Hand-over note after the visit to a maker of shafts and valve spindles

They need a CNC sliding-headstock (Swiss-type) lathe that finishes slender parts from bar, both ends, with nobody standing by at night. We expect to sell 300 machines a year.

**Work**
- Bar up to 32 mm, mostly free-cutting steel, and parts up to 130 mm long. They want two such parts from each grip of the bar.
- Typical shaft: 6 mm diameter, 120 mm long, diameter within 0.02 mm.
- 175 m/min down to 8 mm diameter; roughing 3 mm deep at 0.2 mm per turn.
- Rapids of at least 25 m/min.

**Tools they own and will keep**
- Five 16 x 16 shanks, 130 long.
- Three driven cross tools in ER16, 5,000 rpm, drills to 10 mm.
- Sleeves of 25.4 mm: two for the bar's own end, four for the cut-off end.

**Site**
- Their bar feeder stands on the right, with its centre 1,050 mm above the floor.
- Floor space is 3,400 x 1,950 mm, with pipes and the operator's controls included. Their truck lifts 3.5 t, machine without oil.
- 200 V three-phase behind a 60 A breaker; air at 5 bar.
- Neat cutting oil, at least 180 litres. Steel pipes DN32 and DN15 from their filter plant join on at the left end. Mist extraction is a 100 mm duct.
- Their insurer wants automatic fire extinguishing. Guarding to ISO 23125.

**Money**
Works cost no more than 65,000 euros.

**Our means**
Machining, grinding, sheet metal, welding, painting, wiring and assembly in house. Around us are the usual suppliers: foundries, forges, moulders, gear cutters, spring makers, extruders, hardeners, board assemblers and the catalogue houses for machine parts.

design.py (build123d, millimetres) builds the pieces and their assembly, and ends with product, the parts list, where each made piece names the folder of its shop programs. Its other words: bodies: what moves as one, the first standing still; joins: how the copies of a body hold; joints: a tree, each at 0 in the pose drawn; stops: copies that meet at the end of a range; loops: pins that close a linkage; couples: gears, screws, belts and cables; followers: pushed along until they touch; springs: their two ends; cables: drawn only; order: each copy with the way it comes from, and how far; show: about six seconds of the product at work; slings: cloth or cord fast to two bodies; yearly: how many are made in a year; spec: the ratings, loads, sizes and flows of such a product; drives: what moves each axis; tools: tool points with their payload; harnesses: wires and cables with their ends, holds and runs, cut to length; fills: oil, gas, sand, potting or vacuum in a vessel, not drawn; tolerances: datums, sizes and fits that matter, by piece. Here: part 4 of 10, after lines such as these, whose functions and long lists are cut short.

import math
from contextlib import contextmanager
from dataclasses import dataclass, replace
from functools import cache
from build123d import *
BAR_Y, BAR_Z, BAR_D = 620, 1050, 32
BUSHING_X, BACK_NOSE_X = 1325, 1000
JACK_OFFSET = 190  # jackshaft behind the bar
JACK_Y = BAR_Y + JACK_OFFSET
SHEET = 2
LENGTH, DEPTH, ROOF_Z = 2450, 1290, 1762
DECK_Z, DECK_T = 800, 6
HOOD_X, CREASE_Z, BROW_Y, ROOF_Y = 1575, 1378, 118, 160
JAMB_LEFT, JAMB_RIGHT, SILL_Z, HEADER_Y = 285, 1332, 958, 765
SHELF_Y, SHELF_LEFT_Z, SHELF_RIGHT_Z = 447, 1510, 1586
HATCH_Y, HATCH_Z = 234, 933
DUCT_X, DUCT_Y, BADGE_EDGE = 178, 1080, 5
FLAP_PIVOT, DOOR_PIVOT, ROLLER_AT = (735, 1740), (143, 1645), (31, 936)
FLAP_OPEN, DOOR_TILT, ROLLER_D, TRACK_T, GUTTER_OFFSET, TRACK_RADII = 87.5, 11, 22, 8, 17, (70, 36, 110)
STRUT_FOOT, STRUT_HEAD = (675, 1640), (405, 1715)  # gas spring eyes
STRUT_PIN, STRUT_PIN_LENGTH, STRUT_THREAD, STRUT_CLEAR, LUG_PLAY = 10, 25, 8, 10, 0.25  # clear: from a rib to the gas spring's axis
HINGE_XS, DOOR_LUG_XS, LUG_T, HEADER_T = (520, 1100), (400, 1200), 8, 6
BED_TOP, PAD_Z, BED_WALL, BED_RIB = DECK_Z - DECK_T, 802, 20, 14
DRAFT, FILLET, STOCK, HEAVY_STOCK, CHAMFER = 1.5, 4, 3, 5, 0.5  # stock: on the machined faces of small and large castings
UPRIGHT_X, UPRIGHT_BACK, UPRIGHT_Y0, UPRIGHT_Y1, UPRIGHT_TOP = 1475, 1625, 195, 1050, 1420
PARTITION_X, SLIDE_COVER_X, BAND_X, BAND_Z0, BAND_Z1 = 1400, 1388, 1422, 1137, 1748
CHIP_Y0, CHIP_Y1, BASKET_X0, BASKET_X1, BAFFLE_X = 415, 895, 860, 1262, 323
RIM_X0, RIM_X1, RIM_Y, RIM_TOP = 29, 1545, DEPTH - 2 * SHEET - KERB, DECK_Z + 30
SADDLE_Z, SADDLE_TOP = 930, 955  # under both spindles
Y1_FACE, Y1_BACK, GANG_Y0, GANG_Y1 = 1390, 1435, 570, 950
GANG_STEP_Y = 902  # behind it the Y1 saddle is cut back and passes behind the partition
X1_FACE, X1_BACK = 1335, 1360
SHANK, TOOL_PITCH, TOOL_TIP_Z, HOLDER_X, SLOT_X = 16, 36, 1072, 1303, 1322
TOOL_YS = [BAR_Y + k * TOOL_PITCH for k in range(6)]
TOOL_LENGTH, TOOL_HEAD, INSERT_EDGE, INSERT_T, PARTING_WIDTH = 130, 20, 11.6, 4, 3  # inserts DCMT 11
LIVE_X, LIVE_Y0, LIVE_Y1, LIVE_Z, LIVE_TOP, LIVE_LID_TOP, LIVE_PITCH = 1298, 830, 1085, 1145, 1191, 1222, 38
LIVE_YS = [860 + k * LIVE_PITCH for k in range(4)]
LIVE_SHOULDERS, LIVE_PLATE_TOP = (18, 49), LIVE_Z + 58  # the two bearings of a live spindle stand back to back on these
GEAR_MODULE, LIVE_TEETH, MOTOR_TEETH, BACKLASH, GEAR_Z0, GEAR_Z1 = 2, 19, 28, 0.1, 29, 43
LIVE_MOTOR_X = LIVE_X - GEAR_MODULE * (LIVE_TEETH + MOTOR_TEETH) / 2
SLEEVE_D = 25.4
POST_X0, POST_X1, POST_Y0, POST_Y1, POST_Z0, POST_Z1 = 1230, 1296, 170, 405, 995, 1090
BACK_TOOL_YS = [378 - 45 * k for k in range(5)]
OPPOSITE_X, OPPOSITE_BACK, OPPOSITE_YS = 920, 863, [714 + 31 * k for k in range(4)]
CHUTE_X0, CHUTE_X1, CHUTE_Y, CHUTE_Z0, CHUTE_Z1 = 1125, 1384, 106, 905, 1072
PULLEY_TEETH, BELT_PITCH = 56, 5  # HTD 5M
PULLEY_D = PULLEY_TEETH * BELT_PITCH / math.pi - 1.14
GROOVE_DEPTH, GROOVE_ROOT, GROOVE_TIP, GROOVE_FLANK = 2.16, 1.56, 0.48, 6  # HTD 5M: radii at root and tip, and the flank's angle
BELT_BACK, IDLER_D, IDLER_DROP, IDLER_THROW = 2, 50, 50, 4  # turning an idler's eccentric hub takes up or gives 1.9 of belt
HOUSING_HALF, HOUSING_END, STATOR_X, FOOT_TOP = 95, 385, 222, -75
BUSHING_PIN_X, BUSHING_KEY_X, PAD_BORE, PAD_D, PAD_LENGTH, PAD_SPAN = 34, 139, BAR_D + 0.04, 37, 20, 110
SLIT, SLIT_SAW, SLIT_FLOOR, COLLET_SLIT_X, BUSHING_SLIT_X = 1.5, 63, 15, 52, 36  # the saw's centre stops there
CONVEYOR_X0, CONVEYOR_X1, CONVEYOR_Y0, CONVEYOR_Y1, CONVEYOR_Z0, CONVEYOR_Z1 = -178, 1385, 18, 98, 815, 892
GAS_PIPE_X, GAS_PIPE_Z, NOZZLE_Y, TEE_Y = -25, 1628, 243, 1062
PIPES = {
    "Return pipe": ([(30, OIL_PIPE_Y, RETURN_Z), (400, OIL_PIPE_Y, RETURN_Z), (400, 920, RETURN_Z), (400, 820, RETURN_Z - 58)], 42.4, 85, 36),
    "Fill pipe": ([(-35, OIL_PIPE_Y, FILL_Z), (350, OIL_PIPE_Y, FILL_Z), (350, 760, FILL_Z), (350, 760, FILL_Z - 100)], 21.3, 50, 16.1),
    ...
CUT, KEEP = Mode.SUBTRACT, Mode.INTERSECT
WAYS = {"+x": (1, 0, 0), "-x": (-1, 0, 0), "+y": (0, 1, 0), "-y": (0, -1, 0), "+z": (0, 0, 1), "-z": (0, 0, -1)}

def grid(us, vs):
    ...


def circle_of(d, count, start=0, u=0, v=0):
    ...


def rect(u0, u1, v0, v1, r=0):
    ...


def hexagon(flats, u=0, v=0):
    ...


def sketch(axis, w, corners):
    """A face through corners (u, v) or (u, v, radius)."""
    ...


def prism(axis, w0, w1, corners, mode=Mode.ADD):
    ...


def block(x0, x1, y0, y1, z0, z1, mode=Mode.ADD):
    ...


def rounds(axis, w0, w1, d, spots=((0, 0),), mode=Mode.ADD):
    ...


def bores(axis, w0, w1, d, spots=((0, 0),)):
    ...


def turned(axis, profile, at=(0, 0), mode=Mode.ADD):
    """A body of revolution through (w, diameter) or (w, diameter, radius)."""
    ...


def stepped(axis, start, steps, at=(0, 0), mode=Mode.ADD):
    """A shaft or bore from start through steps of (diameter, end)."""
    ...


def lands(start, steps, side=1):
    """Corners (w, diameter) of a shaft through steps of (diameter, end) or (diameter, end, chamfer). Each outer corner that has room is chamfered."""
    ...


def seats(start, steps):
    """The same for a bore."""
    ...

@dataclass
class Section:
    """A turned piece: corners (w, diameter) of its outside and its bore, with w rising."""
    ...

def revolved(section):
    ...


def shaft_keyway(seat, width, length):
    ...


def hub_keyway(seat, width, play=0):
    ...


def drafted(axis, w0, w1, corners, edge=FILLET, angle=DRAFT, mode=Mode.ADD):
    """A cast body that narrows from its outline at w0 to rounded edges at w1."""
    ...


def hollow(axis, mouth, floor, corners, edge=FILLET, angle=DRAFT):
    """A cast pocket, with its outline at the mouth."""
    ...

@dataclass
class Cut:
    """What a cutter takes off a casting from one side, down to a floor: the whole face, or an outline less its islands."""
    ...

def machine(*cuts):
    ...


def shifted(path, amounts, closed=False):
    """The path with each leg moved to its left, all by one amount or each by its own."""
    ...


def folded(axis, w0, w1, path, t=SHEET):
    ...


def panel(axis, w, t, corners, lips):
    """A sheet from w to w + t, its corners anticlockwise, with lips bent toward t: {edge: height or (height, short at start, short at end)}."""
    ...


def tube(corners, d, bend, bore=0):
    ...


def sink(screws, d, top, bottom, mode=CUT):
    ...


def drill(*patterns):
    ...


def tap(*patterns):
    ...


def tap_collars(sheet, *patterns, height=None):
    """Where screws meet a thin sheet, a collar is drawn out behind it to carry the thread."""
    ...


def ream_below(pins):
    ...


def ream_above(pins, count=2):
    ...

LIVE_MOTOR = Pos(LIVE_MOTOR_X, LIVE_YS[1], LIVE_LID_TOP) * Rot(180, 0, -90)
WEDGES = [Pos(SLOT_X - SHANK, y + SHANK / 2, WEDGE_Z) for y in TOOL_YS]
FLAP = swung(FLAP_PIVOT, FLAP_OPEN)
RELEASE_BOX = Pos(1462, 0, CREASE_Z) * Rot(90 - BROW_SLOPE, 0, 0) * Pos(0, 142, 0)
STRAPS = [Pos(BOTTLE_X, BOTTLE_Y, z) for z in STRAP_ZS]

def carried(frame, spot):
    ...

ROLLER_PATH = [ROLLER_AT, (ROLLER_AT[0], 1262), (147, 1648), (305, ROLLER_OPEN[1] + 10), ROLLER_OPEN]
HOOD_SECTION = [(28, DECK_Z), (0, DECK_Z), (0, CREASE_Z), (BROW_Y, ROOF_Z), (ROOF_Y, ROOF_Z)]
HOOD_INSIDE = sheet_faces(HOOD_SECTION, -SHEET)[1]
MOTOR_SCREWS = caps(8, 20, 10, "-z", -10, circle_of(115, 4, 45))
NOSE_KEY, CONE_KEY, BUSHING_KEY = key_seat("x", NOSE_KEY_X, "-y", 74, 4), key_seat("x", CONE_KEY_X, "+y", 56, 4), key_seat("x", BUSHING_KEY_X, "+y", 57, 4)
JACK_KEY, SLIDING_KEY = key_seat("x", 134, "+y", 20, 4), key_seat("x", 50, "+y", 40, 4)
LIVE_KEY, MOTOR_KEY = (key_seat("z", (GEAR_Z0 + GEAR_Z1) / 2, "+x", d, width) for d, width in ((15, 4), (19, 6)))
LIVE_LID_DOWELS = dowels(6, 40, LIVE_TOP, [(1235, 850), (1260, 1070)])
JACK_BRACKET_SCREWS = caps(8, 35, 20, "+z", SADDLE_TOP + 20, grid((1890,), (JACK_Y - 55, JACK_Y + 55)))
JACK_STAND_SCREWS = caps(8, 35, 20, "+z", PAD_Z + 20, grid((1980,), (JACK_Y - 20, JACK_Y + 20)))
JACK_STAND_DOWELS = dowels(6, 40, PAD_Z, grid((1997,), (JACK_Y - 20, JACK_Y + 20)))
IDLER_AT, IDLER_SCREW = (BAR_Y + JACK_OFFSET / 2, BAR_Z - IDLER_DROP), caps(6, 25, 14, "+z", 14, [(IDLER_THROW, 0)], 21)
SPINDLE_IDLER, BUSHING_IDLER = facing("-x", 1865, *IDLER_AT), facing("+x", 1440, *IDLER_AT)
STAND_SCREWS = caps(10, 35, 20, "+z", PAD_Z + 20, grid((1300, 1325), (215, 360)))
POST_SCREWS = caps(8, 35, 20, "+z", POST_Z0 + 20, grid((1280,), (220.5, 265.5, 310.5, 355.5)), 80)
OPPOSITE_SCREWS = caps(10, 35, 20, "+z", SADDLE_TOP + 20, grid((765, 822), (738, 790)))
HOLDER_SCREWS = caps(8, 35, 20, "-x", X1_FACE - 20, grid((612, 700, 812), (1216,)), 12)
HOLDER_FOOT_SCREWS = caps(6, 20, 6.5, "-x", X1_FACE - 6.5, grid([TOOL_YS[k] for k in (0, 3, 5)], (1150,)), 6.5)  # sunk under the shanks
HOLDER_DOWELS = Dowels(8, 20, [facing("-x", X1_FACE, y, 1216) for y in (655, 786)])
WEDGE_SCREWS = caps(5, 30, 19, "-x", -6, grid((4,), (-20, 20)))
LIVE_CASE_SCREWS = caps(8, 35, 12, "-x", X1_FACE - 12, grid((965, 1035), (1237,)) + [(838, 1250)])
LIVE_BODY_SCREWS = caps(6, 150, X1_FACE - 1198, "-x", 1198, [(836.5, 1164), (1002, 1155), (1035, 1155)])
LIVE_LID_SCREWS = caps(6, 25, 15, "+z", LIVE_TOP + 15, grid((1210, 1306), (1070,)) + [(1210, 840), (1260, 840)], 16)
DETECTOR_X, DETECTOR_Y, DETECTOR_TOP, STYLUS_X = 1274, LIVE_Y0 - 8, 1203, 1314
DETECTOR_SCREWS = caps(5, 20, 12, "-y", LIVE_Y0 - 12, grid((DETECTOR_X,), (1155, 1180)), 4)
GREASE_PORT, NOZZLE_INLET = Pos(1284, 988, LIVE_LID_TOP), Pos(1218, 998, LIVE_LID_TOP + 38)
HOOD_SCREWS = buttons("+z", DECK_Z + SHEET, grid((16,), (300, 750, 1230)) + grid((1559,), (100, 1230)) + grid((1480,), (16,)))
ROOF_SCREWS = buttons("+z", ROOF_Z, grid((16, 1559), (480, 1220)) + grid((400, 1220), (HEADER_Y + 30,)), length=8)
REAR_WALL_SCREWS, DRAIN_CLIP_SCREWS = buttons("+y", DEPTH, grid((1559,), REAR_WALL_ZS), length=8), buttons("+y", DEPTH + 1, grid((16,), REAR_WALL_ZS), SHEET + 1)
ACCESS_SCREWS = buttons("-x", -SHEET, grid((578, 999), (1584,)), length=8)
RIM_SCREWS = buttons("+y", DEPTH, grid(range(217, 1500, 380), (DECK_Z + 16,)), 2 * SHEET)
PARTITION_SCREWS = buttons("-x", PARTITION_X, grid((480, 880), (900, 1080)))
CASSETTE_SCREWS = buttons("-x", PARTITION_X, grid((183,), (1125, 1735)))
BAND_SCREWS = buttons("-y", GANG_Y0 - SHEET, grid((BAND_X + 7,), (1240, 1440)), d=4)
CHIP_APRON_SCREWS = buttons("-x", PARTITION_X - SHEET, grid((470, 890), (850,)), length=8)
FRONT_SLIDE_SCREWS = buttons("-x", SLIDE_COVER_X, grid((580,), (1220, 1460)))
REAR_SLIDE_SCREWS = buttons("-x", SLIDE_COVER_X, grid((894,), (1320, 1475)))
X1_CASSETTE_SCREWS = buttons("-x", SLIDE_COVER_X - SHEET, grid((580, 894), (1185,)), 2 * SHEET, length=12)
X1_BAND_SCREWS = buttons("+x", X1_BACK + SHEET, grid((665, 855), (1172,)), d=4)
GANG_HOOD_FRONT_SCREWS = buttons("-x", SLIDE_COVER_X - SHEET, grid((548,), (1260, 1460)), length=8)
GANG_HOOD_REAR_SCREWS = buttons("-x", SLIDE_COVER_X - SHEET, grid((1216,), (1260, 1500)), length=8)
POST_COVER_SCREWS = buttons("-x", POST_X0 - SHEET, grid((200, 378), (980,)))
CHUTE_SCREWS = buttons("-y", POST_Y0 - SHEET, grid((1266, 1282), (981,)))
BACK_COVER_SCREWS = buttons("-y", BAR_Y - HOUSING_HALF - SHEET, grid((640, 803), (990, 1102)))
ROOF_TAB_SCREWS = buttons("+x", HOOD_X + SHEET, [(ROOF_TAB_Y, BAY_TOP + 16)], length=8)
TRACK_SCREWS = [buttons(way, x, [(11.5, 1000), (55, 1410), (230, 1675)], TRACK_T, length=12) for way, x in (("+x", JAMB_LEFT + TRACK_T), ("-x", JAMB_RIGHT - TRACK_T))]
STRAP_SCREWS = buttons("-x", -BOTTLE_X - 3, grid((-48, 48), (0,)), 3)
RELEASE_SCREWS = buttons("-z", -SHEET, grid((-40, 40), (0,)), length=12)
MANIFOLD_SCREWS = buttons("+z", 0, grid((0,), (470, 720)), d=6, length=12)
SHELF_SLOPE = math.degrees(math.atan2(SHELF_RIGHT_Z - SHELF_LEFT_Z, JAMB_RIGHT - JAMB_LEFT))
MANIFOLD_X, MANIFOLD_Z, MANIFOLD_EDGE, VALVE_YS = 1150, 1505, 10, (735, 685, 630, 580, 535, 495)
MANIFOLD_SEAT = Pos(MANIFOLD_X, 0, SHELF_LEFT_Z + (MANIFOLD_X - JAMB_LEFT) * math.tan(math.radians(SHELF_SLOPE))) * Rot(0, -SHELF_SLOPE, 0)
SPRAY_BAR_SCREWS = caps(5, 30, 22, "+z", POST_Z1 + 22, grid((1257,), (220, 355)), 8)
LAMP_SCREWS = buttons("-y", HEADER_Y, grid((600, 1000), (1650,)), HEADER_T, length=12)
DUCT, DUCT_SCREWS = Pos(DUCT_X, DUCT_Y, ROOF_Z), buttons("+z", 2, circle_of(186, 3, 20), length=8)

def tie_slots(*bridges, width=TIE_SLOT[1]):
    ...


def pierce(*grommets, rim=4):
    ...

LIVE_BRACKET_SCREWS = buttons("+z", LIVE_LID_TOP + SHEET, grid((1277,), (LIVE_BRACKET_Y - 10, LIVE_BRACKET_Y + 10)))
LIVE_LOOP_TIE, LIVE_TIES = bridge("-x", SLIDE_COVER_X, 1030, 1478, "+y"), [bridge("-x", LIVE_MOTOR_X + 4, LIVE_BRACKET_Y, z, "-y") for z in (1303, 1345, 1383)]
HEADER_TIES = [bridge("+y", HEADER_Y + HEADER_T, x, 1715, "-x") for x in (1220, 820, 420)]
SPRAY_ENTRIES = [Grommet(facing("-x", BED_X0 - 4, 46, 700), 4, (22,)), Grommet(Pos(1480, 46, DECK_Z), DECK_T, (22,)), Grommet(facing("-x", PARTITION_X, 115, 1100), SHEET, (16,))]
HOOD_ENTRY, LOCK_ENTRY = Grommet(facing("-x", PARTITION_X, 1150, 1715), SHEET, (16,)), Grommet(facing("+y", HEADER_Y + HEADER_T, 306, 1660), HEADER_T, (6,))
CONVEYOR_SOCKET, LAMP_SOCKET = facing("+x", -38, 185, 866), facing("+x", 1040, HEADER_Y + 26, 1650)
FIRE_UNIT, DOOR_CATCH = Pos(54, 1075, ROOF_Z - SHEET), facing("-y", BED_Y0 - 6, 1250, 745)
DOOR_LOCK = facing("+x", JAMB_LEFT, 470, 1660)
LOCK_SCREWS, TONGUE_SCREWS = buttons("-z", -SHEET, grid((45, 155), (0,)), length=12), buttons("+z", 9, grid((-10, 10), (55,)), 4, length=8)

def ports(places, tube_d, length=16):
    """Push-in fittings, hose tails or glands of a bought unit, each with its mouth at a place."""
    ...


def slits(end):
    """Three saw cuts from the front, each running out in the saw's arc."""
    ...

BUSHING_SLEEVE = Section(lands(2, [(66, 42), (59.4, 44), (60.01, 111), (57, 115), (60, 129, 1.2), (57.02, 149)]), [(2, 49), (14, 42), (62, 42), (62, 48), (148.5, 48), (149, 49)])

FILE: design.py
def make_bushing_sleeve():
    with BuildPart() as piece:
        revolved(BUSHING_SLEEVE)
        bores("z", -33, -19, 3.98, [(BUSHING_PIN_X, 0)])
        shaft_keyway(BUSHING_KEY, 4, 16)
    return piece.part


BUSHING_SPACER = Section(lands(0, [(70, 35)]), seats(0, [(60.05, 35)]))
BUSHING_OUTER_SPACER = Section(lands(0, [(94.9, 35)]), seats(0, [(86, 35)]))


def make_bushing_spacer():
    with BuildPart() as piece:
        revolved(BUSHING_SPACER)
    return piece.part


def make_bushing_outer_spacer():
    # Ground with the inner spacer to set the preload; the cover clamps both outer rings on it
    with BuildPart() as piece:
        revolved(BUSHING_OUTER_SPACER)
    return piece.part


GUIDE_BUSHING = Section([(0, 46), (2, 49), (14, 41.96), (59.5, 41.96), (60, 41), (60, 38.4), (62, 38.4), *lands(62, [(40, 82, 0.7)])], seats(0, [(PAD_D + 0.1, PAD_LENGTH, 0), (34, 82)]))


def make_guide_bushing():
    # Body 42, head 49, M40 x 1; the sleeve's pin drives it by the keyway
    with BuildPart() as piece:
        revolved(GUIDE_BUSHING)
        slits(BUSHING_SLIT_X)
        prism("z", -22, -18.5, rect(BUSHING_PIN_X - 6, 90, -2.1, 2.1, 2.1), CUT)
    return piece.part


def make_carbide_pad(bore=PAD_BORE, x0=0, x1=PAD_LENGTH):
    # Lines one jaw of the bushing
    with BuildPart() as piece:
        revolve(Rot(-90 - PAD_SPAN / 2, 0, 0) * sketch("z", 0, rect(x0, x1, bore / 2, PAD_D / 2)), Axis.X, PAD_SPAN)
    return piece.part


DRAW_NUT = Section(lands(64, [(47.92, 149), (80, 156)]), seats(64, [(40, 85), (40.6, 88), (36, 156)]))
DRAW_NUT_LOCKS = circle_of(68, 2, 90)


def make_draw_nut():
    # Pulls the bushing into its taper; two set screws lock it against the pulley
    with BuildPart() as piece:
        revolved(DRAW_NUT)
        bores("x", 149, 156, 6, DRAW_NUT_LOCKS)
        bores("x", 149, 156, 5.5, circle_of(68, 4, 45))  # for a pin spanner
    return piece.part


SPINDLE_PULLEY = Section(lands(32, [(PULLEY_D, 58, 0)]), seats(32, [(74, 58)]))
BUSHING_PULLEY = Section(lands(129, [(PULLEY_D, 149, 0)]), seats(129, [(57, 149)]))


def pulley_outline():
    """Flared grooves with round roots between rounded tips."""
    flank, rim = math.radians(GROOVE_FLANK), PULLEY_D / 2
    apex = GROOVE_DEPTH - GROOVE_ROOT + GROOVE_ROOT / math.sin(flank)
    half = apex * math.tan(flank) / rim
    groove = [(rim, -half, GROOVE_TIP), (rim - apex, 0, GROOVE_ROOT), (rim, half, GROOVE_TIP)]
    turns = [2 * math.pi * (k + 0.5) / PULLEY_TEETH for k in range(PULLEY_TEETH)]
    return [(r * math.cos(turn + side), r * math.sin(turn + side), radius) for turn in turns for r, side, radius in groove]


def flanged_rim(x0, x1):
    prism("x", x0 + 1.5, x1 - 1.5, pulley_outline())
    for x in (x0, x1 - 1.5):
        rounds("x", x, x + 1.5, PULLEY_D + 7)


def make_spindle_pulley():
    # Cut from toothed bar
    with BuildPart() as piece:
        prism("x", 32, 58, pulley_outline())
        turned("x", SPINDLE_PULLEY.inside, mode=CUT)
        hub_keyway(NOSE_KEY, 4)
    return piece.part


def make_bushing_pulley():
    # Cut from toothed bar
    with BuildPart() as piece:
        prism("x", 129, 149, pulley_outline())
        turned("x", BUSHING_PULLEY.inside, mode=CUT)
        hub_keyway(BUSHING_KEY, 4)
    return piece.part


def make_jack_pulley():
    with BuildPart() as piece:
        flanged_rim(129, 149)
        rounds("x", 115, 129, 26.5)
        bores("x", 115, 149, 20)
        hub_keyway(JACK_KEY, 4)
    return piece.part


def make_sliding_pulley():
    with BuildPart() as piece:
        flanged_rim(34, 56)
        rounds("x", 56, 67, 48)
        bores("x", 34, 67, 40)
        hub_keyway(SLIDING_KEY, 4)
    return piece.part


def belt_outline(out):
    """Round both pulleys and over the idler, so far outside the tips of the pulleys' teeth."""
    r, half, apart = PULLEY_D / 2 + out, JACK_OFFSET / 2, (PULLEY_D + IDLER_D) / 2 + BELT_BACK
    slope = math.asin(apart / math.hypot(half, IDLER_DROP)) - math.atan2(IDLER_DROP, half)
    low, peak = -r * (1 + math.sin(slope)) / math.cos(slope), (half * math.sin(slope) - r) / math.cos(slope)
    return [(-r, r, r), (-r, low, r), (half, peak, apart - r), (JACK_OFFSET + r, low, r), (JACK_OFFSET + r, r, r)]


def make_timing_belt():
    # Its teeth are left out
    with BuildPart() as piece:
        prism("x", 0, 15, belt_outline(BELT_BACK))
        prism("x", 0, 15, belt_outline(0), CUT)
    return piece.part


def make_belt_idler():
    # A spanner turns its eccentric hub about the screw, which then clamps it
    # The roller turns on the hub, but is drawn in one with it
    with BuildPart() as piece:
        prism("z", 0, 4.5, hexagon(24))
        stepped("z", 4.5, [(22, 5), (IDLER_D, 35)])
        drill(IDLER_SCREW)
    return piece.part


def make_jackshaft():
    with BuildPart() as piece:
        stepped("x", 1416, [(20.02, 1474), (25, 1938), (20.02, 1952)])
        for side in (-1, 1):
            block(1474, 1938, -4, 4, side * 10.2, side * 13, CUT)
        shaft_keyway(Pos(BUSHING_X, 0, 0) * JACK_KEY, 4, 16)
    return piece.part


def make_spline_nut():
    with BuildPart() as piece:
        stepped("x", 34, [(40.02, 97), (48, 102)])
        bores("x", 34, 102, 25.1)
        for side in (-1, 1):
            block(34, 102, -3.95, 3.95, side * 10.3, side * 13)
        shaft_keyway(SLIDING_KEY, 4, 16)
    return piece.part


JACK_CLIP_GROOVE = 71, 1869.35, 1872  # DIN 472 68: diameter, from, to


def make_jack_bracket():
    # Carries the spline nut along with the headstock, and on its wing the belt's idler
    with BuildPart() as piece:
        half = [(65, SADDLE_TOP, 0), (65, SADDLE_TOP + 20, 0), (41, SADDLE_TOP + 20, 6.5), (41, BAR_Z + 43, 30)]
        prism("x", 1865, 1910, [(JACK_Y + side * y, z, r) for side in (1, -1) for y, z, r in half[::side]])
        prism("x", 1865, 1880, [(JACK_Y - 106, SADDLE_TOP), (JACK_Y - 35, SADDLE_TOP), (JACK_Y - 35, 1025), (JACK_Y - 41, 1025), (JACK_Y - 41, 1016, 6.5), (JACK_Y - 106, 1016, 10)])
        stepped("x", 1865, [(68, 1902), (60, 1910)], (JACK_Y, BAR_Z), CUT)
        bores("x", *JACK_CLIP_GROOVE[1:], JACK_CLIP_GROOVE[0], [(JACK_Y, BAR_Z)])
        drill(JACK_BRACKET_SCREWS)
        tap(IDLER_SCREW.at(SPINDLE_IDLER))
    return piece.part


JACK_STAND_SEATS = [Cut(way, JACK_Y + 11 * sum(WAYS[way]), rect(1965, 2030, PAD_Z + 20, PAD_Z + 45, 6.5)) for way in ("-y", "+y")]


def jack_stand_casting():
    # An angle with a rib between its screws
    front, sole = 1938 - STOCK, PAD_Z - STOCK - 1
    with BuildPart() as casting:
        for side in (-1, 1):
            drafted("y", JACK_Y, JACK_Y + side * 33, [(front, sole, 6), (2008, sole, 6), (2008, PAD_Z + 32, 10), (1964, 1000, 30), (1964, BAR_Z + 33, 6), (front, BAR_Z + 33, 6)])
            hollow("y", JACK_Y + side * 34, JACK_Y + side * 6, rect(1958, 2030, PAD_Z + 20 + STOCK, 1005, 10))
    return casting.part


def make_jack_stand():
    # Tail bearing of the jackshaft; it floats 1 short of the shoulder
    with BuildPart() as piece:
        add(jack_stand_casting())
        machine(Cut("-z", PAD_Z), Cut("-x", 1938), *JACK_STAND_SEATS)
        stepped("x", 1938, [(42, 1951), (36, 1970)], (JACK_Y, BAR_Z), CUT)
        drill(JACK_STAND_SCREWS)
        sink(JACK_STAND_DOWELS, 6.02, 20, 0)
    return piece.part


def make_bar_stock():
    with BuildPart() as piece:
        rounds("x", BUSHING_X - 2, LENGTH + 10, BAR_D)
    return piece.part


# Tool posts


WEDGE_SLANT = [(13, 8.75), (-6, 13.5)]  # in the wedge's frame
SLOT_TOP = TOOL_TIP_Z + TOOL_LENGTH + 4


def make_turning_holder():
    # Six slots for shanks 16 x 16, each with a wedge; the cutter runs out in a cross groove
    with BuildPart() as piece:
        block(HOLDER_X, X1_FACE, 590, 828, 1120, 1228)
        for y in TOOL_YS:
            prism("z", 1120, SLOT_TOP, [(HOLDER_X, y - SHANK / 2), (SLOT_X, y - SHANK / 2), (SLOT_X, y + SHANK), (HOLDER_X, y + 20.75)], CUT)
        block(HOLDER_X, SLOT_X, 590, 828, SLOT_TOP - 12, SLOT_TOP, CUT)
        drill(HOLDER_SCREWS, HOLDER_FOOT_SCREWS)
        ream_above(HOLDER_DOWELS)
        tap(WEDGE_SCREWS.at(*WEDGES))
    return piece.part


def make_tool_wedge():
    # Wedges the shank sideways; a set screw in its lip seats it
    with BuildPart() as piece:
        prism("z", -36, 36, [(-6, -14), (-0.3, -14), (-0.3, 0), (13, 0), *WEDGE_SLANT])
        bores("x", -6, 0, 6, [(-SHANK / 2, 0)])
        drill(WEDGE_SCREWS)
    return piece.part


def make_turning_tool():
    # The insert's rake face stands over the bar's centre line
    with BuildPart() as piece:
        edges = [Vector(0, INSERT_EDGE).rotate(Axis.Z, angle) for angle in (3, 58)]
        insert = [(0, 0, 0.4), *[(corner.X, corner.Y, 0.4) for corner in (edges[0], edges[0] + edges[1], edges[1])]]
        middle = (edges[0] + edges[1]) / 2
        block(-SHANK, 0, -SHANK / 2, SHANK / 2, TOOL_HEAD, TOOL_LENGTH)
        prism("y", INSERT_T, SHANK / 2, [(-0.8, 1.6), (-0.8, TOOL_HEAD), (-SHANK, TOOL_HEAD), (-SHANK, 11)])
        drafted("y", 0, INSERT_T, insert, 0, 5)
        rounds("y", -0.5, 0, 5, [(middle.X, middle.Y)])
    return piece.part


def make_parting_tool():
    # Its blade reaches past the bar's centre
    with BuildPart() as piece:
        block(-SHANK, 0, -SHANK / 2, SHANK / 2, TOOL_HEAD, TOOL_LENGTH)
        prism("x", 0.3 - PARTING_WIDTH, -0.3, [(0, 2), (SHANK / 2, 3), (SHANK / 2, TOOL_HEAD), (-SHANK / 2, TOOL_HEAD), (0, 9)])
        prism("x", -PARTING_WIDTH, 0, [(0, 0), (INSERT_T, 0.5), (INSERT_T, 14), (0, 14)])
    return piece.part


LIVE_SPOTS = grid((LIVE_X,), LIVE_YS)


def make_live_tool_case():
    # Each spindle's bore holds a lip seal and the lower bearing; the gears run in grease above them
    with BuildPart() as piece:
        block(1198, X1_FACE, LIVE_Y0, LIVE_Y1, LIVE_Z, LIVE_TOP)
        block(X1_FACE - 12, X1_FACE, LIVE_Y0, LIVE_Y1, LIVE_TOP, 1260)
        bores("z", LIVE_Z + GEAR_Z0 - 3, LIVE_TOP, 45, LIVE_SPOTS)
        stepped("z", LIVE_Z + 18, [(24, LIVE_Z + GEAR_Z0 - 3), (64, LIVE_TOP)], (LIVE_MOTOR_X, LIVE_YS[1]), CUT)
        bores("z", LIVE_Z, LIVE_TOP, 28, LIVE_SPOTS)
        bores("z", LIVE_Z, LIVE_Z + LIVE_SHOULDERS[0], 32, LIVE_SPOTS)
        drill(LIVE_CASE_SCREWS, LIVE_BODY_SCREWS)
        tap(LIVE_LID_SCREWS, DETECTOR_SCREWS)
        ream_below(LIVE_LID_DOWELS)
    return piece.part


def make_nozzle_block():
    x, y, _ = NOZZLE_INLET.position
    z, face = LIVE_LID_TOP + 15, 1195.5
    with BuildPart() as piece:
        block(x - 10, x + 10, y - 44, y + 10, LIVE_LID_TOP, LIVE_LID_TOP + 24)
        rounds("z", LIVE_LID_TOP - 10, LIVE_LID_TOP, 8, [(x, y)])
        ports([NOZZLE_INLET], 8)
        bores("y", y - 40, y, 7, [(x, z)])
        for k in range(3):
            start, low = y - 36 + 12 * k, 885 + 30 * k
            bores("x", x - 10, x, 2.5, [(start, z)])
            tube([(x - 9, start, z), (face, start, z), (face, low, 1125), (1250, low - 25, 1098)], 4, 10, 2.5)
    return piece.part


def make_live_bearing_plate():
    # Seats the upper bearings
    with BuildPart() as piece:
        block(1198, X1_FACE - 12.5, LIVE_Y0, LIVE_Y1, LIVE_TOP, LIVE_PLATE_TOP)
        bores("z", LIVE_TOP, LIVE_PLATE_TOP, 61, [(LIVE_MOTOR_X, LIVE_YS[1])])
        for spot in LIVE_SPOTS:
            stepped("z", LIVE_TOP, [(28, LIVE_Z + LIVE_SHOULDERS[1]), (32, LIVE_PLATE_TOP)], spot, CUT)
        bores("z", LIVE_TOP, LIVE_PLATE_TOP, 3.5, [tuple(GREASE_PORT.position)[:2]])
        drill(LIVE_LID_SCREWS)
        ream_above(LIVE_LID_DOWELS)
    return piece.part


def make_live_tool_lid():
    # Covers the spindles' lock nuts and seats the motor
    with BuildPart() as piece:
        block(1198, X1_FACE - 12.5, LIVE_Y0, LIVE_Y1, LIVE_PLATE_TOP, LIVE_LID_TOP)
        stepped("z", LIVE_PLATE_TOP, [(61, LIVE_LID_TOP - 4), (95.04, LIVE_LID_TOP)], (LIVE_MOTOR_X, LIVE_YS[1]), CUT)
        bores("z", LIVE_PLATE_TOP, LIVE_PLATE_TOP + 7.5, 27, LIVE_SPOTS)
        stepped("z", LIVE_PLATE_TOP, [(3.5, LIVE_LID_TOP - 10), (6, LIVE_LID_TOP)], tuple(GREASE_PORT.position)[:2], CUT)
        drill(LIVE_LID_SCREWS)
        tap(MOTOR_SCREWS.at(LIVE_MOTOR))
        ream_above(LIVE_LID_DOWELS)
        tap(LIVE_BRACKET_SCREWS)
        bores("z", LIVE_PLATE_TOP, LIVE_LID_TOP, 8, [tuple(NOZZLE_INLET.position)[:2]])
    return piece.part


def make_grease_nipple():
    with BuildPart() as piece:
        turned("z", [(-5.5, 6), (3, 6), (5, 4.5), (7.5, 6.5), (10, 4)])
        prism("z", 0, 3, hexagon(7))
    return piece.part


def make_breakage_detector():
    # Its stylus is a station between the turning and the live tools: it dips before the bushing after each cut-off, and trips on a stub
    at, station = (DETECTOR_X, DETECTOR_Y), (STYLUS_X, (TOOL_YS[-1] + LIVE_YS[0]) / 2)
    with BuildPart() as piece:
        prism("y", LIVE_Y0 - 16, LIVE_Y0, rect(DETECTOR_X - 10, DETECTOR_X + 10, 1147, 1189, 3))
        stepped("z", 1138, [(9, DETECTOR_TOP)], at)
        tube([(*at, 1140), (*at, 1128), (*station, 1100), (*station, TOOL_TIP_Z)], 4, 8)
        drill(DETECTOR_SCREWS)
    return piece.part


def er16_socket(mouth, floor):
    """ER16 chuck: mouth 16, 8 degrees a side, under a thread M22 x 1.5."""
    throat = 9.5
    return [(mouth, 16), (mouth + (16 - throat) / 2 / math.tan(math.radians(8)), throat), (floor, throat)]


LIVE_SPINDLE = Section(lands(-38, [(22, -25, 1), (19.5, -22), (30, -1), (20, 9), (15.01, 56, 0), (13.4, 58), (15, 64.5, 0.6)]), er16_socket(-38, -8), "z")


def make_live_spindle():
    with BuildPart() as piece:
        revolved(LIVE_SPINDLE)
        shaft_keyway(LIVE_KEY, 4, 16)
        for side in (-1, 1):
            block(side * 13.5, side * 15, -10, 10, -17, -6, CUT)  # spanner flats
    return piece.part


def make_er16_nut():
    # Drawn in one with the collet that is clipped into it
    with BuildPart() as piece:
        stepped("z", -10, [(28, 8)])
        prism("z", -10, 8, hexagon(25), KEEP)
        turned("z", [(-10, 12), (-9.5, 12.6), (-2, 17), (-2, 22), (8, 22)], mode=CUT)
        turned("z", [(-9.5, 17), (-3, 17), (-3, 16.84), (17.5, 11.08)])
        bores("z", -10, 17.5, 5.98)
    return piece.part


def make_drill():
    with BuildPart() as piece:
        turned("z", [(-35, 0.4), (-33.5, 6), (15, 6)])
        for side in (-1, 1):
            bores("z", -35, -14, 3, [(side * 2.4, 0)])
    return piece.part


def gear_teeth(teeth, z0, z1):
    """Involute spur teeth of 20 degrees; one tooth points along x."""
    pitch = GEAR_MODULE * teeth / 2
    base, root, tip = pitch * math.cos(math.radians(20)), pitch - 1.25 * GEAR_MODULE, pitch + GEAR_MODULE

    def flank(k, side, r):
        rolled = [math.tan(a) - a for a in (math.acos(base / pitch), math.acos(base / max(r, base)))]
        turn = 2 * math.pi * k / teeth + side * ((math.pi * GEAR_MODULE / 2 - BACKLASH) / (2 * pitch) + rolled[0] - rolled[1])
        return Vector(r * math.cos(turn), r * math.sin(turn), z0)

    edges = []
    for k in range(teeth):
        for side in (-1, 1):
            edges += [Edge.make_line(flank(k, side, root), flank(k, side, base)), Edge.make_three_point_arc(*(flank(k, side, r) for r in (base, pitch, tip)))]
        edges += [Edge.make_line(flank(k, -1, tip), flank(k, 1, tip)), Edge.make_line(flank(k, 1, root), flank(k + 1, -1, root))]
    extrude(Face(Wire.combine(edges)[0]), amount=z1 - z0, dir=(0, 0, 1))


LIVE_GEAR_HUB = Section([(18, 20.4), (19, 20.4), (21, 24), (47, 24), (48, 20.4), (49, 20.4)], seats(18, [(15.02, 49, 0.3)]), "z")
MOTOR_GEAR_HUB, MOTOR_GEAR_SCREW_Z = Section(lands(GEAR_Z0, [(36, GEAR_Z1 + 14)]), seats(GEAR_Z0, [(19.02, GEAR_Z1 + 14)]), "z"), GEAR_Z1 + 8


def make_live_gear():
    # Its hub is ground to length to set the two bearings' preload
    with BuildPart() as piece:
        gear_teeth(LIVE_TEETH, GEAR_Z0, GEAR_Z1)
        revolved(LIVE_GEAR_HUB)
        hub_keyway(LIVE_KEY, 4)
    return piece.part


def make_motor_gear():
    # Slides onto the motor's key, and is locked by a set screw
    with BuildPart() as piece:
        gear_teeth(MOTOR_TEETH, GEAR_Z0, GEAR_Z1)
        revolved(MOTOR_GEAR_HUB)
        hub_keyway(MOTOR_KEY, 6)
        bores("y", 0, 18, 6, [(0, MOTOR_GEAR_SCREW_Z)])
    return piece.part


STAND_SEATS = [Cut(way, y, rect(1280, 1380, PAD_Z + 20, PAD_Z + 50, 10.5)) for way, y in (("-y", 226), ("+y", 349))]


def back_post_stand_casting():
    # A channel with a rib
    y0, sole, top, middle = POST_Y0 - HEAVY_STOCK - 1, PAD_Z - HEAVY_STOCK - 1, POST_Z0 + HEAVY_STOCK, (POST_Y0 + POST_Y1) / 2
    with BuildPart() as casting:
        drafted("x", POST_X0, 1340, rect(y0, POST_Y1, sole, top, 8))
        hollow("x", 1341, 1290, rect(100, 500, PAD_Z + 20 + STOCK, 1100, 10))
        for ys in ((100, middle - 7), (middle + 7, 500)):
            hollow("x", 1341, 1256, rect(*ys, PAD_Z + 20 + STOCK, POST_Z0 - 25, 12), 10)
    return casting.part


def make_back_post_stand():
    with BuildPart() as piece:
        add(back_post_stand_casting())
        machine(Cut("-z", PAD_Z), Cut("+z", POST_Z0), Cut("-y", POST_Y0), *STAND_SEATS)
        drill(STAND_SCREWS)
        tap(POST_SCREWS, POST_COVER_SCREWS, CHUTE_SCREWS)
    return piece.part


def make_back_post():
    # Five stations for sleeves of 25.4
    with BuildPart() as piece:
        block(POST_X0, POST_X1, POST_Y0, POST_Y1, POST_Z0, POST_Z1)
        bores("x", POST_X0, POST_X1, SLEEVE_D, grid(BACK_TOOL_YS, (BAR_Z,)))
        bores("z", BAR_Z, POST_Z1, 8, grid((1275,), BACK_TOOL_YS))
        drill(POST_SCREWS)
        tap(SPRAY_BAR_SCREWS)
    return piece.part


OPPOSITE_FOOT = Cut("+z", SADDLE_TOP + 20, rect(700, 833, 680, 850, 10.5))


def opposite_post_casting():
    face, sole, top = OPPOSITE_X + STOCK, SADDLE_TOP - HEAVY_STOCK, 1080 + HEAVY_STOCK
    with BuildPart() as casting:
        drafted("x", face, OPPOSITE_BACK, rect(694, 828, sole, top, 8))
        drafted("x", face, 750, rect(722, 808, sole, SADDLE_TOP + 20 + HEAVY_STOCK, 8), angle=1)
    return casting.part


def make_opposite_post():
    # Four stations for sleeves of 25.4 beside the back spindle; the outer two are for tools that stand 35 and 115 further out, which keep the spindle clear of the back post
    with BuildPart() as piece:
        add(opposite_post_casting())
        machine(Cut("+x", OPPOSITE_X), Cut("-z", SADDLE_TOP), Cut("+z", 1080), OPPOSITE_FOOT)
        bores("x", OPPOSITE_BACK, OPPOSITE_X, SLEEVE_D, grid(OPPOSITE_YS, (BAR_Z,)))
        bores("z", BAR_Z, 1080, 8, grid((OPPOSITE_X - 45,), OPPOSITE_YS))
        drill(OPPOSITE_SCREWS)
    return piece.part


DRILL_SLEEVE = Section(lands(-45, [(22, -32, 1), (19.5, -29), (30, 0), (SLEEVE_D - 0.6, 2), (SLEEVE_D - 0.03, 55)]), er16_socket(-45, 55), "z")


def make_drill_sleeve():
    # Shank 25.4 with a flat
    with BuildPart() as piece:
        revolved(DRILL_SLEEVE)
        block(11.5, 14, -8, 8, 10, 55, CUT)
    return piece.part


def make_spray_bar():
    # Feeds a copper pipe over each back station; port G3/8
    with BuildPart() as piece:
        block(POST_X0, 1264, POST_Y0, POST_Y1, POST_Z1, POST_Z1 + 30)
        stepped("y", POST_Y0, [(16.66, POST_Y0 + 15), (11, POST_Y1 - 15)], (1243, 1105), CUT)
        bores("x", POST_X0, 1243, 8.1, grid(BACK_TOOL_YS, (1105,)))
        drill(SPRAY_BAR_SCREWS)
    return piece.part


def make_spray_pipe():
    with BuildPart() as piece:
        tube(*PIPES["Spray pipe"])
    return piece.part


def make_hose_elbow():
    # G3/8; its nipple for a hose of 10 is bored 7
    with BuildPart() as piece:
        stepped("y", -42, [(22, 0), (16.66, 11)])
        prism("y", -10, 0, hexagon(24))
        rounds("x", 0, 45, 18, [(-30, 0)])
        prism("x", 20, 42, hexagon(24, -30, 0))
        bores("y", -34, 11, 10)
        bores("x", 0, 45, 7, [(-30, 0)])
    return piece.part


# Guards inside the cutting room


def make_partition():
    # Parts the cutting room from the slides
    with BuildPart() as piece:
        prism("x", PARTITION_X, PARTITION_X + SHEET, [(34, DECK_Z), (RIM_Y - 1, DECK_Z), (RIM_Y - 1, RIM_TOP + 1), (DEPTH - 4, RIM_TOP + 1), (DEPTH - 4, ROOF_Z - 4),
                                                      (BROW_Y + 5, ROOF_Z - 4), (5, CREASE_Z - 3), (5, 830)])
        prism("x", PARTITION_X, PARTITION_X + SHEET, [(208, 1130), (429, 1130), (429, 1136), (BAR_Y - 35, 1136), (BAR_Y - 35, 1100), (BAR_Y + 35, 1100), (BAR_Y + 35, 1136),
                                                      (GANG_STEP_Y + 12, 1136), (GANG_STEP_Y + 12, 1495), (885, 1495), (885, ROOF_Z), (334, ROOF_Z), (334, 1495), (208, 1495)], CUT)
        bores("x", PARTITION_X, PARTITION_X + SHEET, 163, [(BAR_Y, BAR_Z)])
        folded("y", 212, 425, [(PARTITION_X, 1125), (PARTITION_X, 1136), (PARTITION_X + 28, 1136)], -SHEET)
        drill(PARTITION_SCREWS, CASSETTE_SCREWS)
        tap_collars(piece, CHIP_APRON_SCREWS)
        pierce(HOOD_ENTRY, SPRAY_ENTRIES[2])
    return piece.part


def make_chip_apron():
    with BuildPart() as piece:
        folded("y", CHIP_Y0 + 5, CHIP_Y1 - 5, [(PARTITION_X, 864), (PARTITION_X, 806), (1335, 725)], -SHEET)
        drill(CHIP_APRON_SCREWS)
    return piece.part


def make_front_slide_cover():
    # Its corner is cut back to clear the hood's slope; its top shuts the partition in front of the X1 motor
    with BuildPart() as piece:
        prism("x", SLIDE_COVER_X, Y1_FACE, [(375, 1148), (590, 1148), (590, 1492), (705, 1492), (705, BAND_Z1), (540, BAND_Z1), (540, 1545), (425, 1545), (366, 1392)])
        drill(FRONT_SLIDE_SCREWS, X1_CASSETTE_SCREWS)
        tap_collars(piece, GANG_HOOD_FRONT_SCREWS)
    return piece.part


def make_rear_slide_cover():
    # Shuts the partition behind the X1 motor; its step passes under the lamp's cable
    with BuildPart() as piece:
        prism("x", SLIDE_COVER_X, Y1_FACE, [(884, 1148), (1276, 1148), (1276, 1695), (1110, 1695), (1110, BAND_Z1), (928, BAND_Z1), (928, 1600), (815, 1600), (815, 1492), (884, 1492)])
        drill(REAR_SLIDE_SCREWS, X1_CASSETTE_SCREWS)
        tap_collars(piece, GANG_HOOD_REAR_SCREWS)
        tie_slots(LIVE_LOOP_TIE)
    return piece.part


def make_cover_cassette():
    with BuildPart() as piece:
        prism("z", 1120, BAND_Z1 + 8, rect(PARTITION_X + SHEET, PARTITION_X + 48, 160, 206, 6))
        block(BAND_X, BAND_X + 1.5, 170, 206, BAND_Z0, BAND_Z1, CUT)
        tap(CASSETTE_SCREWS)
    return piece.part


def make_cover_band():
    with BuildPart() as piece:
        x = BAND_X
        prism("z", BAND_Z0, BAND_Z1, [(x, 170), (x + 1.5, 170), (x + 1.5, GANG_Y0 - SHEET), (x + 12.5, GANG_Y0 - SHEET), (x + 12.5, GANG_Y0), (x, GANG_Y0)])
        drill(BAND_SCREWS)
    return piece.part


def make_x1_cassette():
    # Shuts the X1 ways from below
    with BuildPart() as piece:
        prism("y", GANG_Y0 + 2, GANG_STEP_Y, rect(X1_BACK + 2, SLIDE_COVER_X - 1, 1115, 1139, 4))
        for screw in X1_CASSETTE_SCREWS.places:
            block(SLIDE_COVER_X - SHEET, SLIDE_COVER_X, screw.position.Y - 6, screw.position.Y + 6, 1132, screw.position.Z + 7)
        block(X1_BACK + 5, X1_BACK + 6, 600, 886, 1127, 1139, CUT)
        drill(X1_CASSETTE_SCREWS)
    return piece.part


def make_x1_band():
    # The X1 slide draws it up over rails and screw as it lifts
    x = X1_BACK + 5
    with BuildPart() as piece:
        prism("y", 600, 886, [(x, 1127), (x + 1, 1127), (x + 1, 1168), (X1_BACK + SHEET, 1168), (X1_BACK + SHEET, 1176), (X1_BACK, 1176), (X1_BACK, 1167), (x, 1167)])
        drill(X1_BAND_SCREWS)
    return piece.part


def make_gang_hood():
    with BuildPart() as piece:
        x = SLIDE_COVER_X
        folded("z", 1228, 1535, [(x, 538), (x, 564), (1292, 564), (1292, 786), (1245, 824), (1190, 824), (1190, 1092), (1290, 1200), (x, 1200), (x, 1226)])
        drill(GANG_HOOD_FRONT_SCREWS, GANG_HOOD_REAR_SCREWS)
    return piece.part


def make_post_cover():
    with BuildPart() as piece:
        folded("z", PAD_Z, POST_Z0, [(POST_X0 - SHEET, POST_Y0 + 2), (POST_X0 - SHEET, POST_Y1 + 5), (1395, POST_Y1 + 5)], -SHEET)
        drill(POST_COVER_SCREWS)
    return piece.part


def make_parts_chute():
    # Takes the ejected part through its mouth
    with BuildPart() as piece:
        folded("z", CHUTE_Z0, CHUTE_Z1, [(CHUTE_X1, CHUTE_Y), (CHUTE_X0, CHUTE_Y), (CHUTE_X0, POST_Y0 - SHEET)], -SHEET)
        prism("y", CHUTE_Y, CHUTE_Y + SHEET, [(1270, CHUTE_Z1), (CHUTE_X1, 1040), (CHUTE_X1, CHUTE_Z1)], CUT)
        prism("y", CHUTE_Y, CHUTE_Y + 2 * SHEET + 1, [(CHUTE_X0, CHUTE_Z0), (1372, CHUTE_Z0), (1372, 1028), (1184, 960), (CHUTE_X0, 960)], CUT)
        prism("x", CHUTE_X0, CHUTE_X0 + SHEET, [(CHUTE_Y + 9, 1000, 20), (POST_Y0 - 8, 1000, 6), (POST_Y0 - 8, CHUTE_Z1), (CHUTE_Y + 9, CHUTE_Z1)], CUT)
    return piece.part


def make_chute_back():
    # Rises as a splash fin
    with BuildPart() as piece:
        prism("y", POST_Y0 - SHEET, POST_Y0, [(CHUTE_X0, CHUTE_Z0), (CHUTE_X1, CHUTE_Z0), (CHUTE_X1, 1175), (1278, 1175, 3), (1278, CHUTE_Z1), (CHUTE_X0, CHUTE_Z1)])
        drill(CHUTE_SCREWS)
    return piece.part


def make_chute_top():
    with BuildPart() as piece:
        folded("y", CHUTE_Y, POST_Y0 - SHEET, [(CHUTE_X0, CHUTE_Z1), (1271, CHUTE_Z1), (CHUTE_X1 + 2, 1040), (CHUTE_X1 + 2, CHUTE_Z0)])
    return piece.part


def make_chute_ramp():
    # Floors the chute from its mouth on, and rolls the part onto the belt
    with BuildPart() as piece:
        folded("x", CHUTE_X0 + SHEET, CHUTE_X1 - 14, [(POST_Y0 - SHEET, 975), (POST_Y0 - SHEET, 955), (CONVEYOR_Y1 - 10, CONVEYOR_Z1 + 4)], -SHEET)
    return piece.part


def make_back_spindle_cover():
    with BuildPart() as piece:
        y0, y1 = BAR_Y - HOUSING_HALF - SHEET, BAR_Y + HOUSING_HALF + 6
        folded("x", 390, 815, [(y0, 972), (y0, 1255), (y1, 1255)], -SHEET)
        prism("y", y0, y1, [(815, 1192), (815, 1255), (745, 1255), (745, 1250), (750.5, 1250)], CUT)
        drill(BACK_COVER_SCREWS)
    return piece.part


def make_back_cover_side():
    with BuildPart() as piece:
        y = BAR_Y + HOUSING_HALF + 6
        prism("y", y - SHEET, y, [(390, 985), (815, 985), (815, 1192), (747, 1253), (390, 1253)])
    return piece.part


def make_back_spindle_shield():
    with BuildPart() as piece:
        folded("y", BAR_Y - HOUSING_HALF - SHEET, BAR_Y + HOUSING_HALF + 6, [(815, 990), (815, 1192.5), (745, 1255.5)], -SHEET)
        prism("x", 815, 817, [(BAR_Y - 80, 980), (BAR_Y + 80, 980), (BAR_Y + 80, BAR_Z + 80, 80), (BAR_Y - 80, BAR_Z + 80, 80)], CUT)
    return piece.part


def make_oil_manifold():
    # Six ports G3/8, fed through a port G1/2 at its rear end
    with BuildPart() as piece:
        block(MANIFOLD_X - 22, MANIFOLD_X + 22, 452, 900, MANIFOLD_Z, MANIFOLD_Z + 44)
        fillet(piece.edges().filter_by(Axis.Y).group_by(Axis.Z)[0], MANIFOLD_EDGE)
        seat = [(MANIFOLD_SEAT * Pos(u, 0, 0)).position for u in (22, -22)]
        for y in (470, 720):
            prism("y", y - 18, y + 18, [(seat[1].X, MANIFOLD_Z + 22), (seat[0].X, MANIFOLD_Z + 22), *[(p.X, p.Z) for p in seat]])
        stepped("y", 475, [(18, 882), (20.96, 900)], (MANIFOLD_X, MANIFOLD_Z + 24), CUT)
        bores("z", MANIFOLD_Z, MANIFOLD_Z + 24, 16.66, grid((MANIFOLD_X,), VALVE_YS))
        tap(MANIFOLD_SCREWS.at(MANIFOLD_SEAT * Pos(0, 0, SHEET)))
    return piece.part

# Where the jointed hoses are bent to, from their valves
HOSE_WAYS = [
    [(-6, 32, -80), (-20, 140, -50), (-30, 225, -20), (-35, 250, 10)],
    [(-10, 25, -98), (-25, 105, -115), (-35, 165, -165), (-35, 180, -215), (-20, 120, -275)],
    [(8, 45, -108), (18, 150, -128), (12, 220, -170), (10, 220, -215), (12, 155, -232)],
    [(-25, 10, -105), (-42, 65, -145), (-42, 105, -205), (-20, 140, -265)],
    [(15, -2, -100), (20, -60, -150), (22, -185, -165), (20, -330, -168), (20, -385, -195)],
    [(-18, -15, -105), (-35, 15, -155), (-42, 60, -190), (-30, 80, -235), (-10, 80, -280)],
]


def hose_link(pitch, nozzle):
    with BuildPart(mode=Mode.PRIVATE) as link:
        turned("z", [(0, 19), (0.25 * pitch, 25), (0.5 * pitch, 24), (pitch, 8)])
        if not nozzle:
            with Locations((0, 0, pitch)):
                Sphere(8.5)
        turned("z", [(0, 13), (0.4 * pitch, 13), (0.7 * pitch, 5), (pitch + 9, 5)], mode=CUT)
    return link.part


def make_jointed_hose(way):
    # Ball valve G3/8, snap-together links and a nozzle
    path = Edge.make_spline([Vector(0, 0, -42), Vector(0, 0, -52), *(Vector(*p) for p in way)])
    count = round(path.length / 26)
    balls = [path @ (k / count) for k in range(count + 1)]
    with BuildPart() as piece:
        stepped("z", -46, [(16, -38), (19, -34), (22, 0), (16.66, 11)])
        prism("z", -9, 0, hexagon(24))
        block(-26, -8, -3, 3, -34, -12)
        bores("z", -46, 11, 7)
        for start, end in zip(balls, balls[1:]):
            add(Plane(start, z_dir=end - start) * hose_link((end - start).length, end is balls[-1]))
    return piece.part


def make_machine_lamp():
    with BuildPart() as piece:
        prism("x", 570, 1030, [(HEADER_Y + HEADER_T, 1622), (HEADER_Y + 50, 1622, 22), (HEADER_Y + 50, 1678, 22), (HEADER_Y + HEADER_T, 1678)])
        tap(LAMP_SCREWS)
        ports([LAMP_SOCKET], 6, 10)
    return piece.part


# Hood

def hood_wall(x, t, foot_start):
    """An end wall inside the front cover, with lips for deck, rear wall and roof."""
    crease, brow = HOOD_INSIDE[2:4]
    corners = [(SHEET, DECK_Z), (DEPTH - SHEET, DECK_Z), (DEPTH - SHEET, ROOF_Z - SHEET), brow[:2], crease]
    panel("x", x, t, corners, {0: (28, foot_start, 26), 1: 28, 2: (28, 6, 1)})


def make_front_cover():
    # Both pillars and the band under the door
    with BuildPart() as piece:
        folded("x", 0, HOOD_X, HOOD_SECTION, -SHEET)
        block(JAMB_LEFT, JAMB_RIGHT, -1, ROOF_Y, SILL_Z - 4, ROOF_Z + 1, CUT)
        folded("x", JAMB_LEFT + TRACK_T + 1, JAMB_RIGHT - TRACK_T - 1, [(0, SILL_Z - 12), (0, SILL_Z), (15, SILL_Z)], -SHEET)
        drill(HOOD_SCREWS, RELEASE_SCREWS.at(RELEASE_BOX))
        extrude(RELEASE_BOX * sketch("z", 0, rect(-8, 8, 22, 38, 8)), amount=-SHEET, mode=CUT)  # lead of the release box
    return piece.part


def make_left_wall():
    with BuildPart() as piece:
        hood_wall(0, SHEET, HATCH_Y)
        block(0, SHEET, 0, HATCH_Y, DECK_Z, HATCH_Z, CUT)
        prism("x", 0, SHEET, [(50, 975, 10), (1020, 975, 10), (1020, 1548, 10), (172, 1548, 10), (50, 1160)], CUT)
        bores("x", 0, SHEET, 17, [(NOZZLE_Y, GAS_PIPE_Z)])
        drill(HOOD_SCREWS)
        tap_collars(piece, ROOF_SCREWS, DRAIN_CLIP_SCREWS, ACCESS_SCREWS, STRAP_SCREWS.at(*STRAPS))
    return piece.part


def make_right_wall():
    with BuildPart() as piece:
        hood_wall(HOOD_X, -SHEET, 30)
        prism("x", HOOD_X - 30, HOOD_X, [(286, DECK_Z), (1015, DECK_Z), (1015, 850), (990, 875), (990, 1388), (372, 1388), (286, 1200)], CUT)
        block(HOOD_X - 30, HOOD_X, UPRIGHT_Y0 - 8, UPRIGHT_Y1 + 32, DECK_Z, DECK_Z + 6, CUT)
        drill(HOOD_SCREWS)
        tap_collars(piece, ROOF_SCREWS, REAR_WALL_SCREWS, ROOF_TAB_SCREWS)
    return piece.part


def cheek():
    """Inner side of a pillar."""
    crease, brow = HOOD_INSIDE[2:4]
    prism("x", 0, SHEET, [(SHEET, 918), (60, 918), (56, 1255), (142, 1540), (HEADER_Y + HEADER_T, 1540), (HEADER_Y + HEADER_T, ROOF_Z - SHEET), brow, crease])


def make_left_cheek():
    with BuildPart() as piece:
        cheek()
        tap_collars(piece, TRACK_SCREWS[0].at(Pos(SHEET - JAMB_LEFT, 0, 0)))
        drill(LOCK_SCREWS.at(Pos(SHEET - JAMB_LEFT, 0, 0) * DOOR_LOCK))
    return piece.part


def make_right_cheek():
    with BuildPart() as piece:
        cheek()
        tap_collars(piece, TRACK_SCREWS[1].at(Pos(-JAMB_RIGHT, 0, 0)))
    return piece.part


def beside_track(offset, beyond):
    """The roller's path, moved outward and drawn on at both ends."""
    path = shifted(ROLLER_PATH, offset)
    ends = [tuple(Vector(*a) + (Vector(*a) - Vector(*b)).normalized() * beyond)[:2] for a, b in (path[:2], path[:-3:-1])]
    return [ends[0], *[(*corner, r + offset) for corner, r in zip(path[1:], TRACK_RADII)], ends[1]]


def make_door_gutter():
    with BuildPart() as piece:
        folded("x", 0, 28, beside_track(-GUTTER_OFFSET, 22), -SHEET)
    return piece.part


def make_door_track():
    # The door's roller runs in its slot, whose ends are the stops
    with BuildPart() as piece:
        prism("x", 0, TRACK_T, beside_track(27, 22) + beside_track(-GUTTER_OFFSET, 22)[::-1])
        half = ROLLER_D / 2
        prism("x", 0, TRACK_T, beside_track(half + 0.5, half + 2) + beside_track(-half - 0.05, half + 2)[::-1], CUT)
        drill(TRACK_SCREWS[0].at(Pos(-JAMB_LEFT, 0, 0)))
    return piece.part


def make_side_gutter():
    with BuildPart() as piece:
        folded("y", 180, SHELF_Y, [(0, 1584), (-28, 1584), (-28, 1628)], -SHEET)
    return piece.part


def make_drip_shelf():
    # Catches oil from the raised door and leads it to the left
    with BuildPart() as piece:
        length = (JAMB_RIGHT - MANIFOLD_X) / math.cos(math.radians(SHELF_SLOPE))
        folded("x", length - 1040, length, [(SHELF_Y, 43), (SHELF_Y, 0), (HEADER_Y, 0), (HEADER_Y, 20)])
        drill(MANIFOLD_SCREWS.at(Pos(0, 0, SHEET)))
    return piece.part


def make_header():
    # Beam behind the flap; flap and door hang from it
    with BuildPart() as piece:
        panel("y", HEADER_Y, HEADER_T, [(JAMB_LEFT, SHELF_LEFT_Z), (JAMB_RIGHT, SHELF_RIGHT_Z), (JAMB_RIGHT, ROOF_Z - SHEET), (JAMB_LEFT, ROOF_Z - SHEET)], {2: 42})
        drill(LAMP_SCREWS)
        tap(ROOF_SCREWS)
        pierce(LOCK_ENTRY)
        tie_slots(*HEADER_TIES, width=HEADER_T)
    return piece.part


def make_hinge_lug():
    # Carries the flap's pin and the gas spring's foot, and stops the flap's heel
    with BuildPart() as piece:
        (y, z), (foot_y, foot_z) = FLAP_PIVOT, STRUT_FOOT
        stop = carried(FLAP, (y + 20, ROOF_Z - 2 * SHEET))[1]
        prism("x", 0, LUG_T, [(HEADER_Y, 1612), (HEADER_Y, stop), (y + 12, stop, 3), (y + 12, z + 12, 11), (y - 12, z + 12, 11), (y - 12, 1680),
                              (foot_y - 14, foot_z + 10, 8), (foot_y - 14, foot_z - 14, 8)])
        bores("x", 0, LUG_T, 6, [FLAP_PIVOT])
        bores("x", 0, LUG_T, STRUT_THREAD, [STRUT_FOOT])
    return piece.part


def make_roof():
    with BuildPart() as piece:
        prism("z", ROOF_Z - SHEET, ROOF_Z, [(0, ROOF_Y), (JAMB_LEFT, ROOF_Y), (JAMB_LEFT, HEADER_Y), (JAMB_RIGHT, HEADER_Y), (JAMB_RIGHT, ROOF_Y), (HOOD_X, ROOF_Y),
                                            (HOOD_X, DEPTH), (0, DEPTH)])
        bores("z", ROOF_Z - SHEET, ROOF_Z, 156, [(DUCT_X, DUCT_Y)])
        drill(ROOF_SCREWS)
        tap_collars(piece, DUCT_SCREWS.at(DUCT))
        bores("z", ROOF_Z - SHEET, ROOF_Z, 16.2, [tuple(FIRE_UNIT.position)[:2]])
    return piece.part


def make_rear_wall():
    with BuildPart() as piece:
        block(0, HOOD_X, DEPTH - SHEET, DEPTH, DECK_Z, ROOF_Z - SHEET)
        drill(REAR_WALL_SCREWS, DRAIN_CLIP_SCREWS, RIM_SCREWS)
    return piece.part
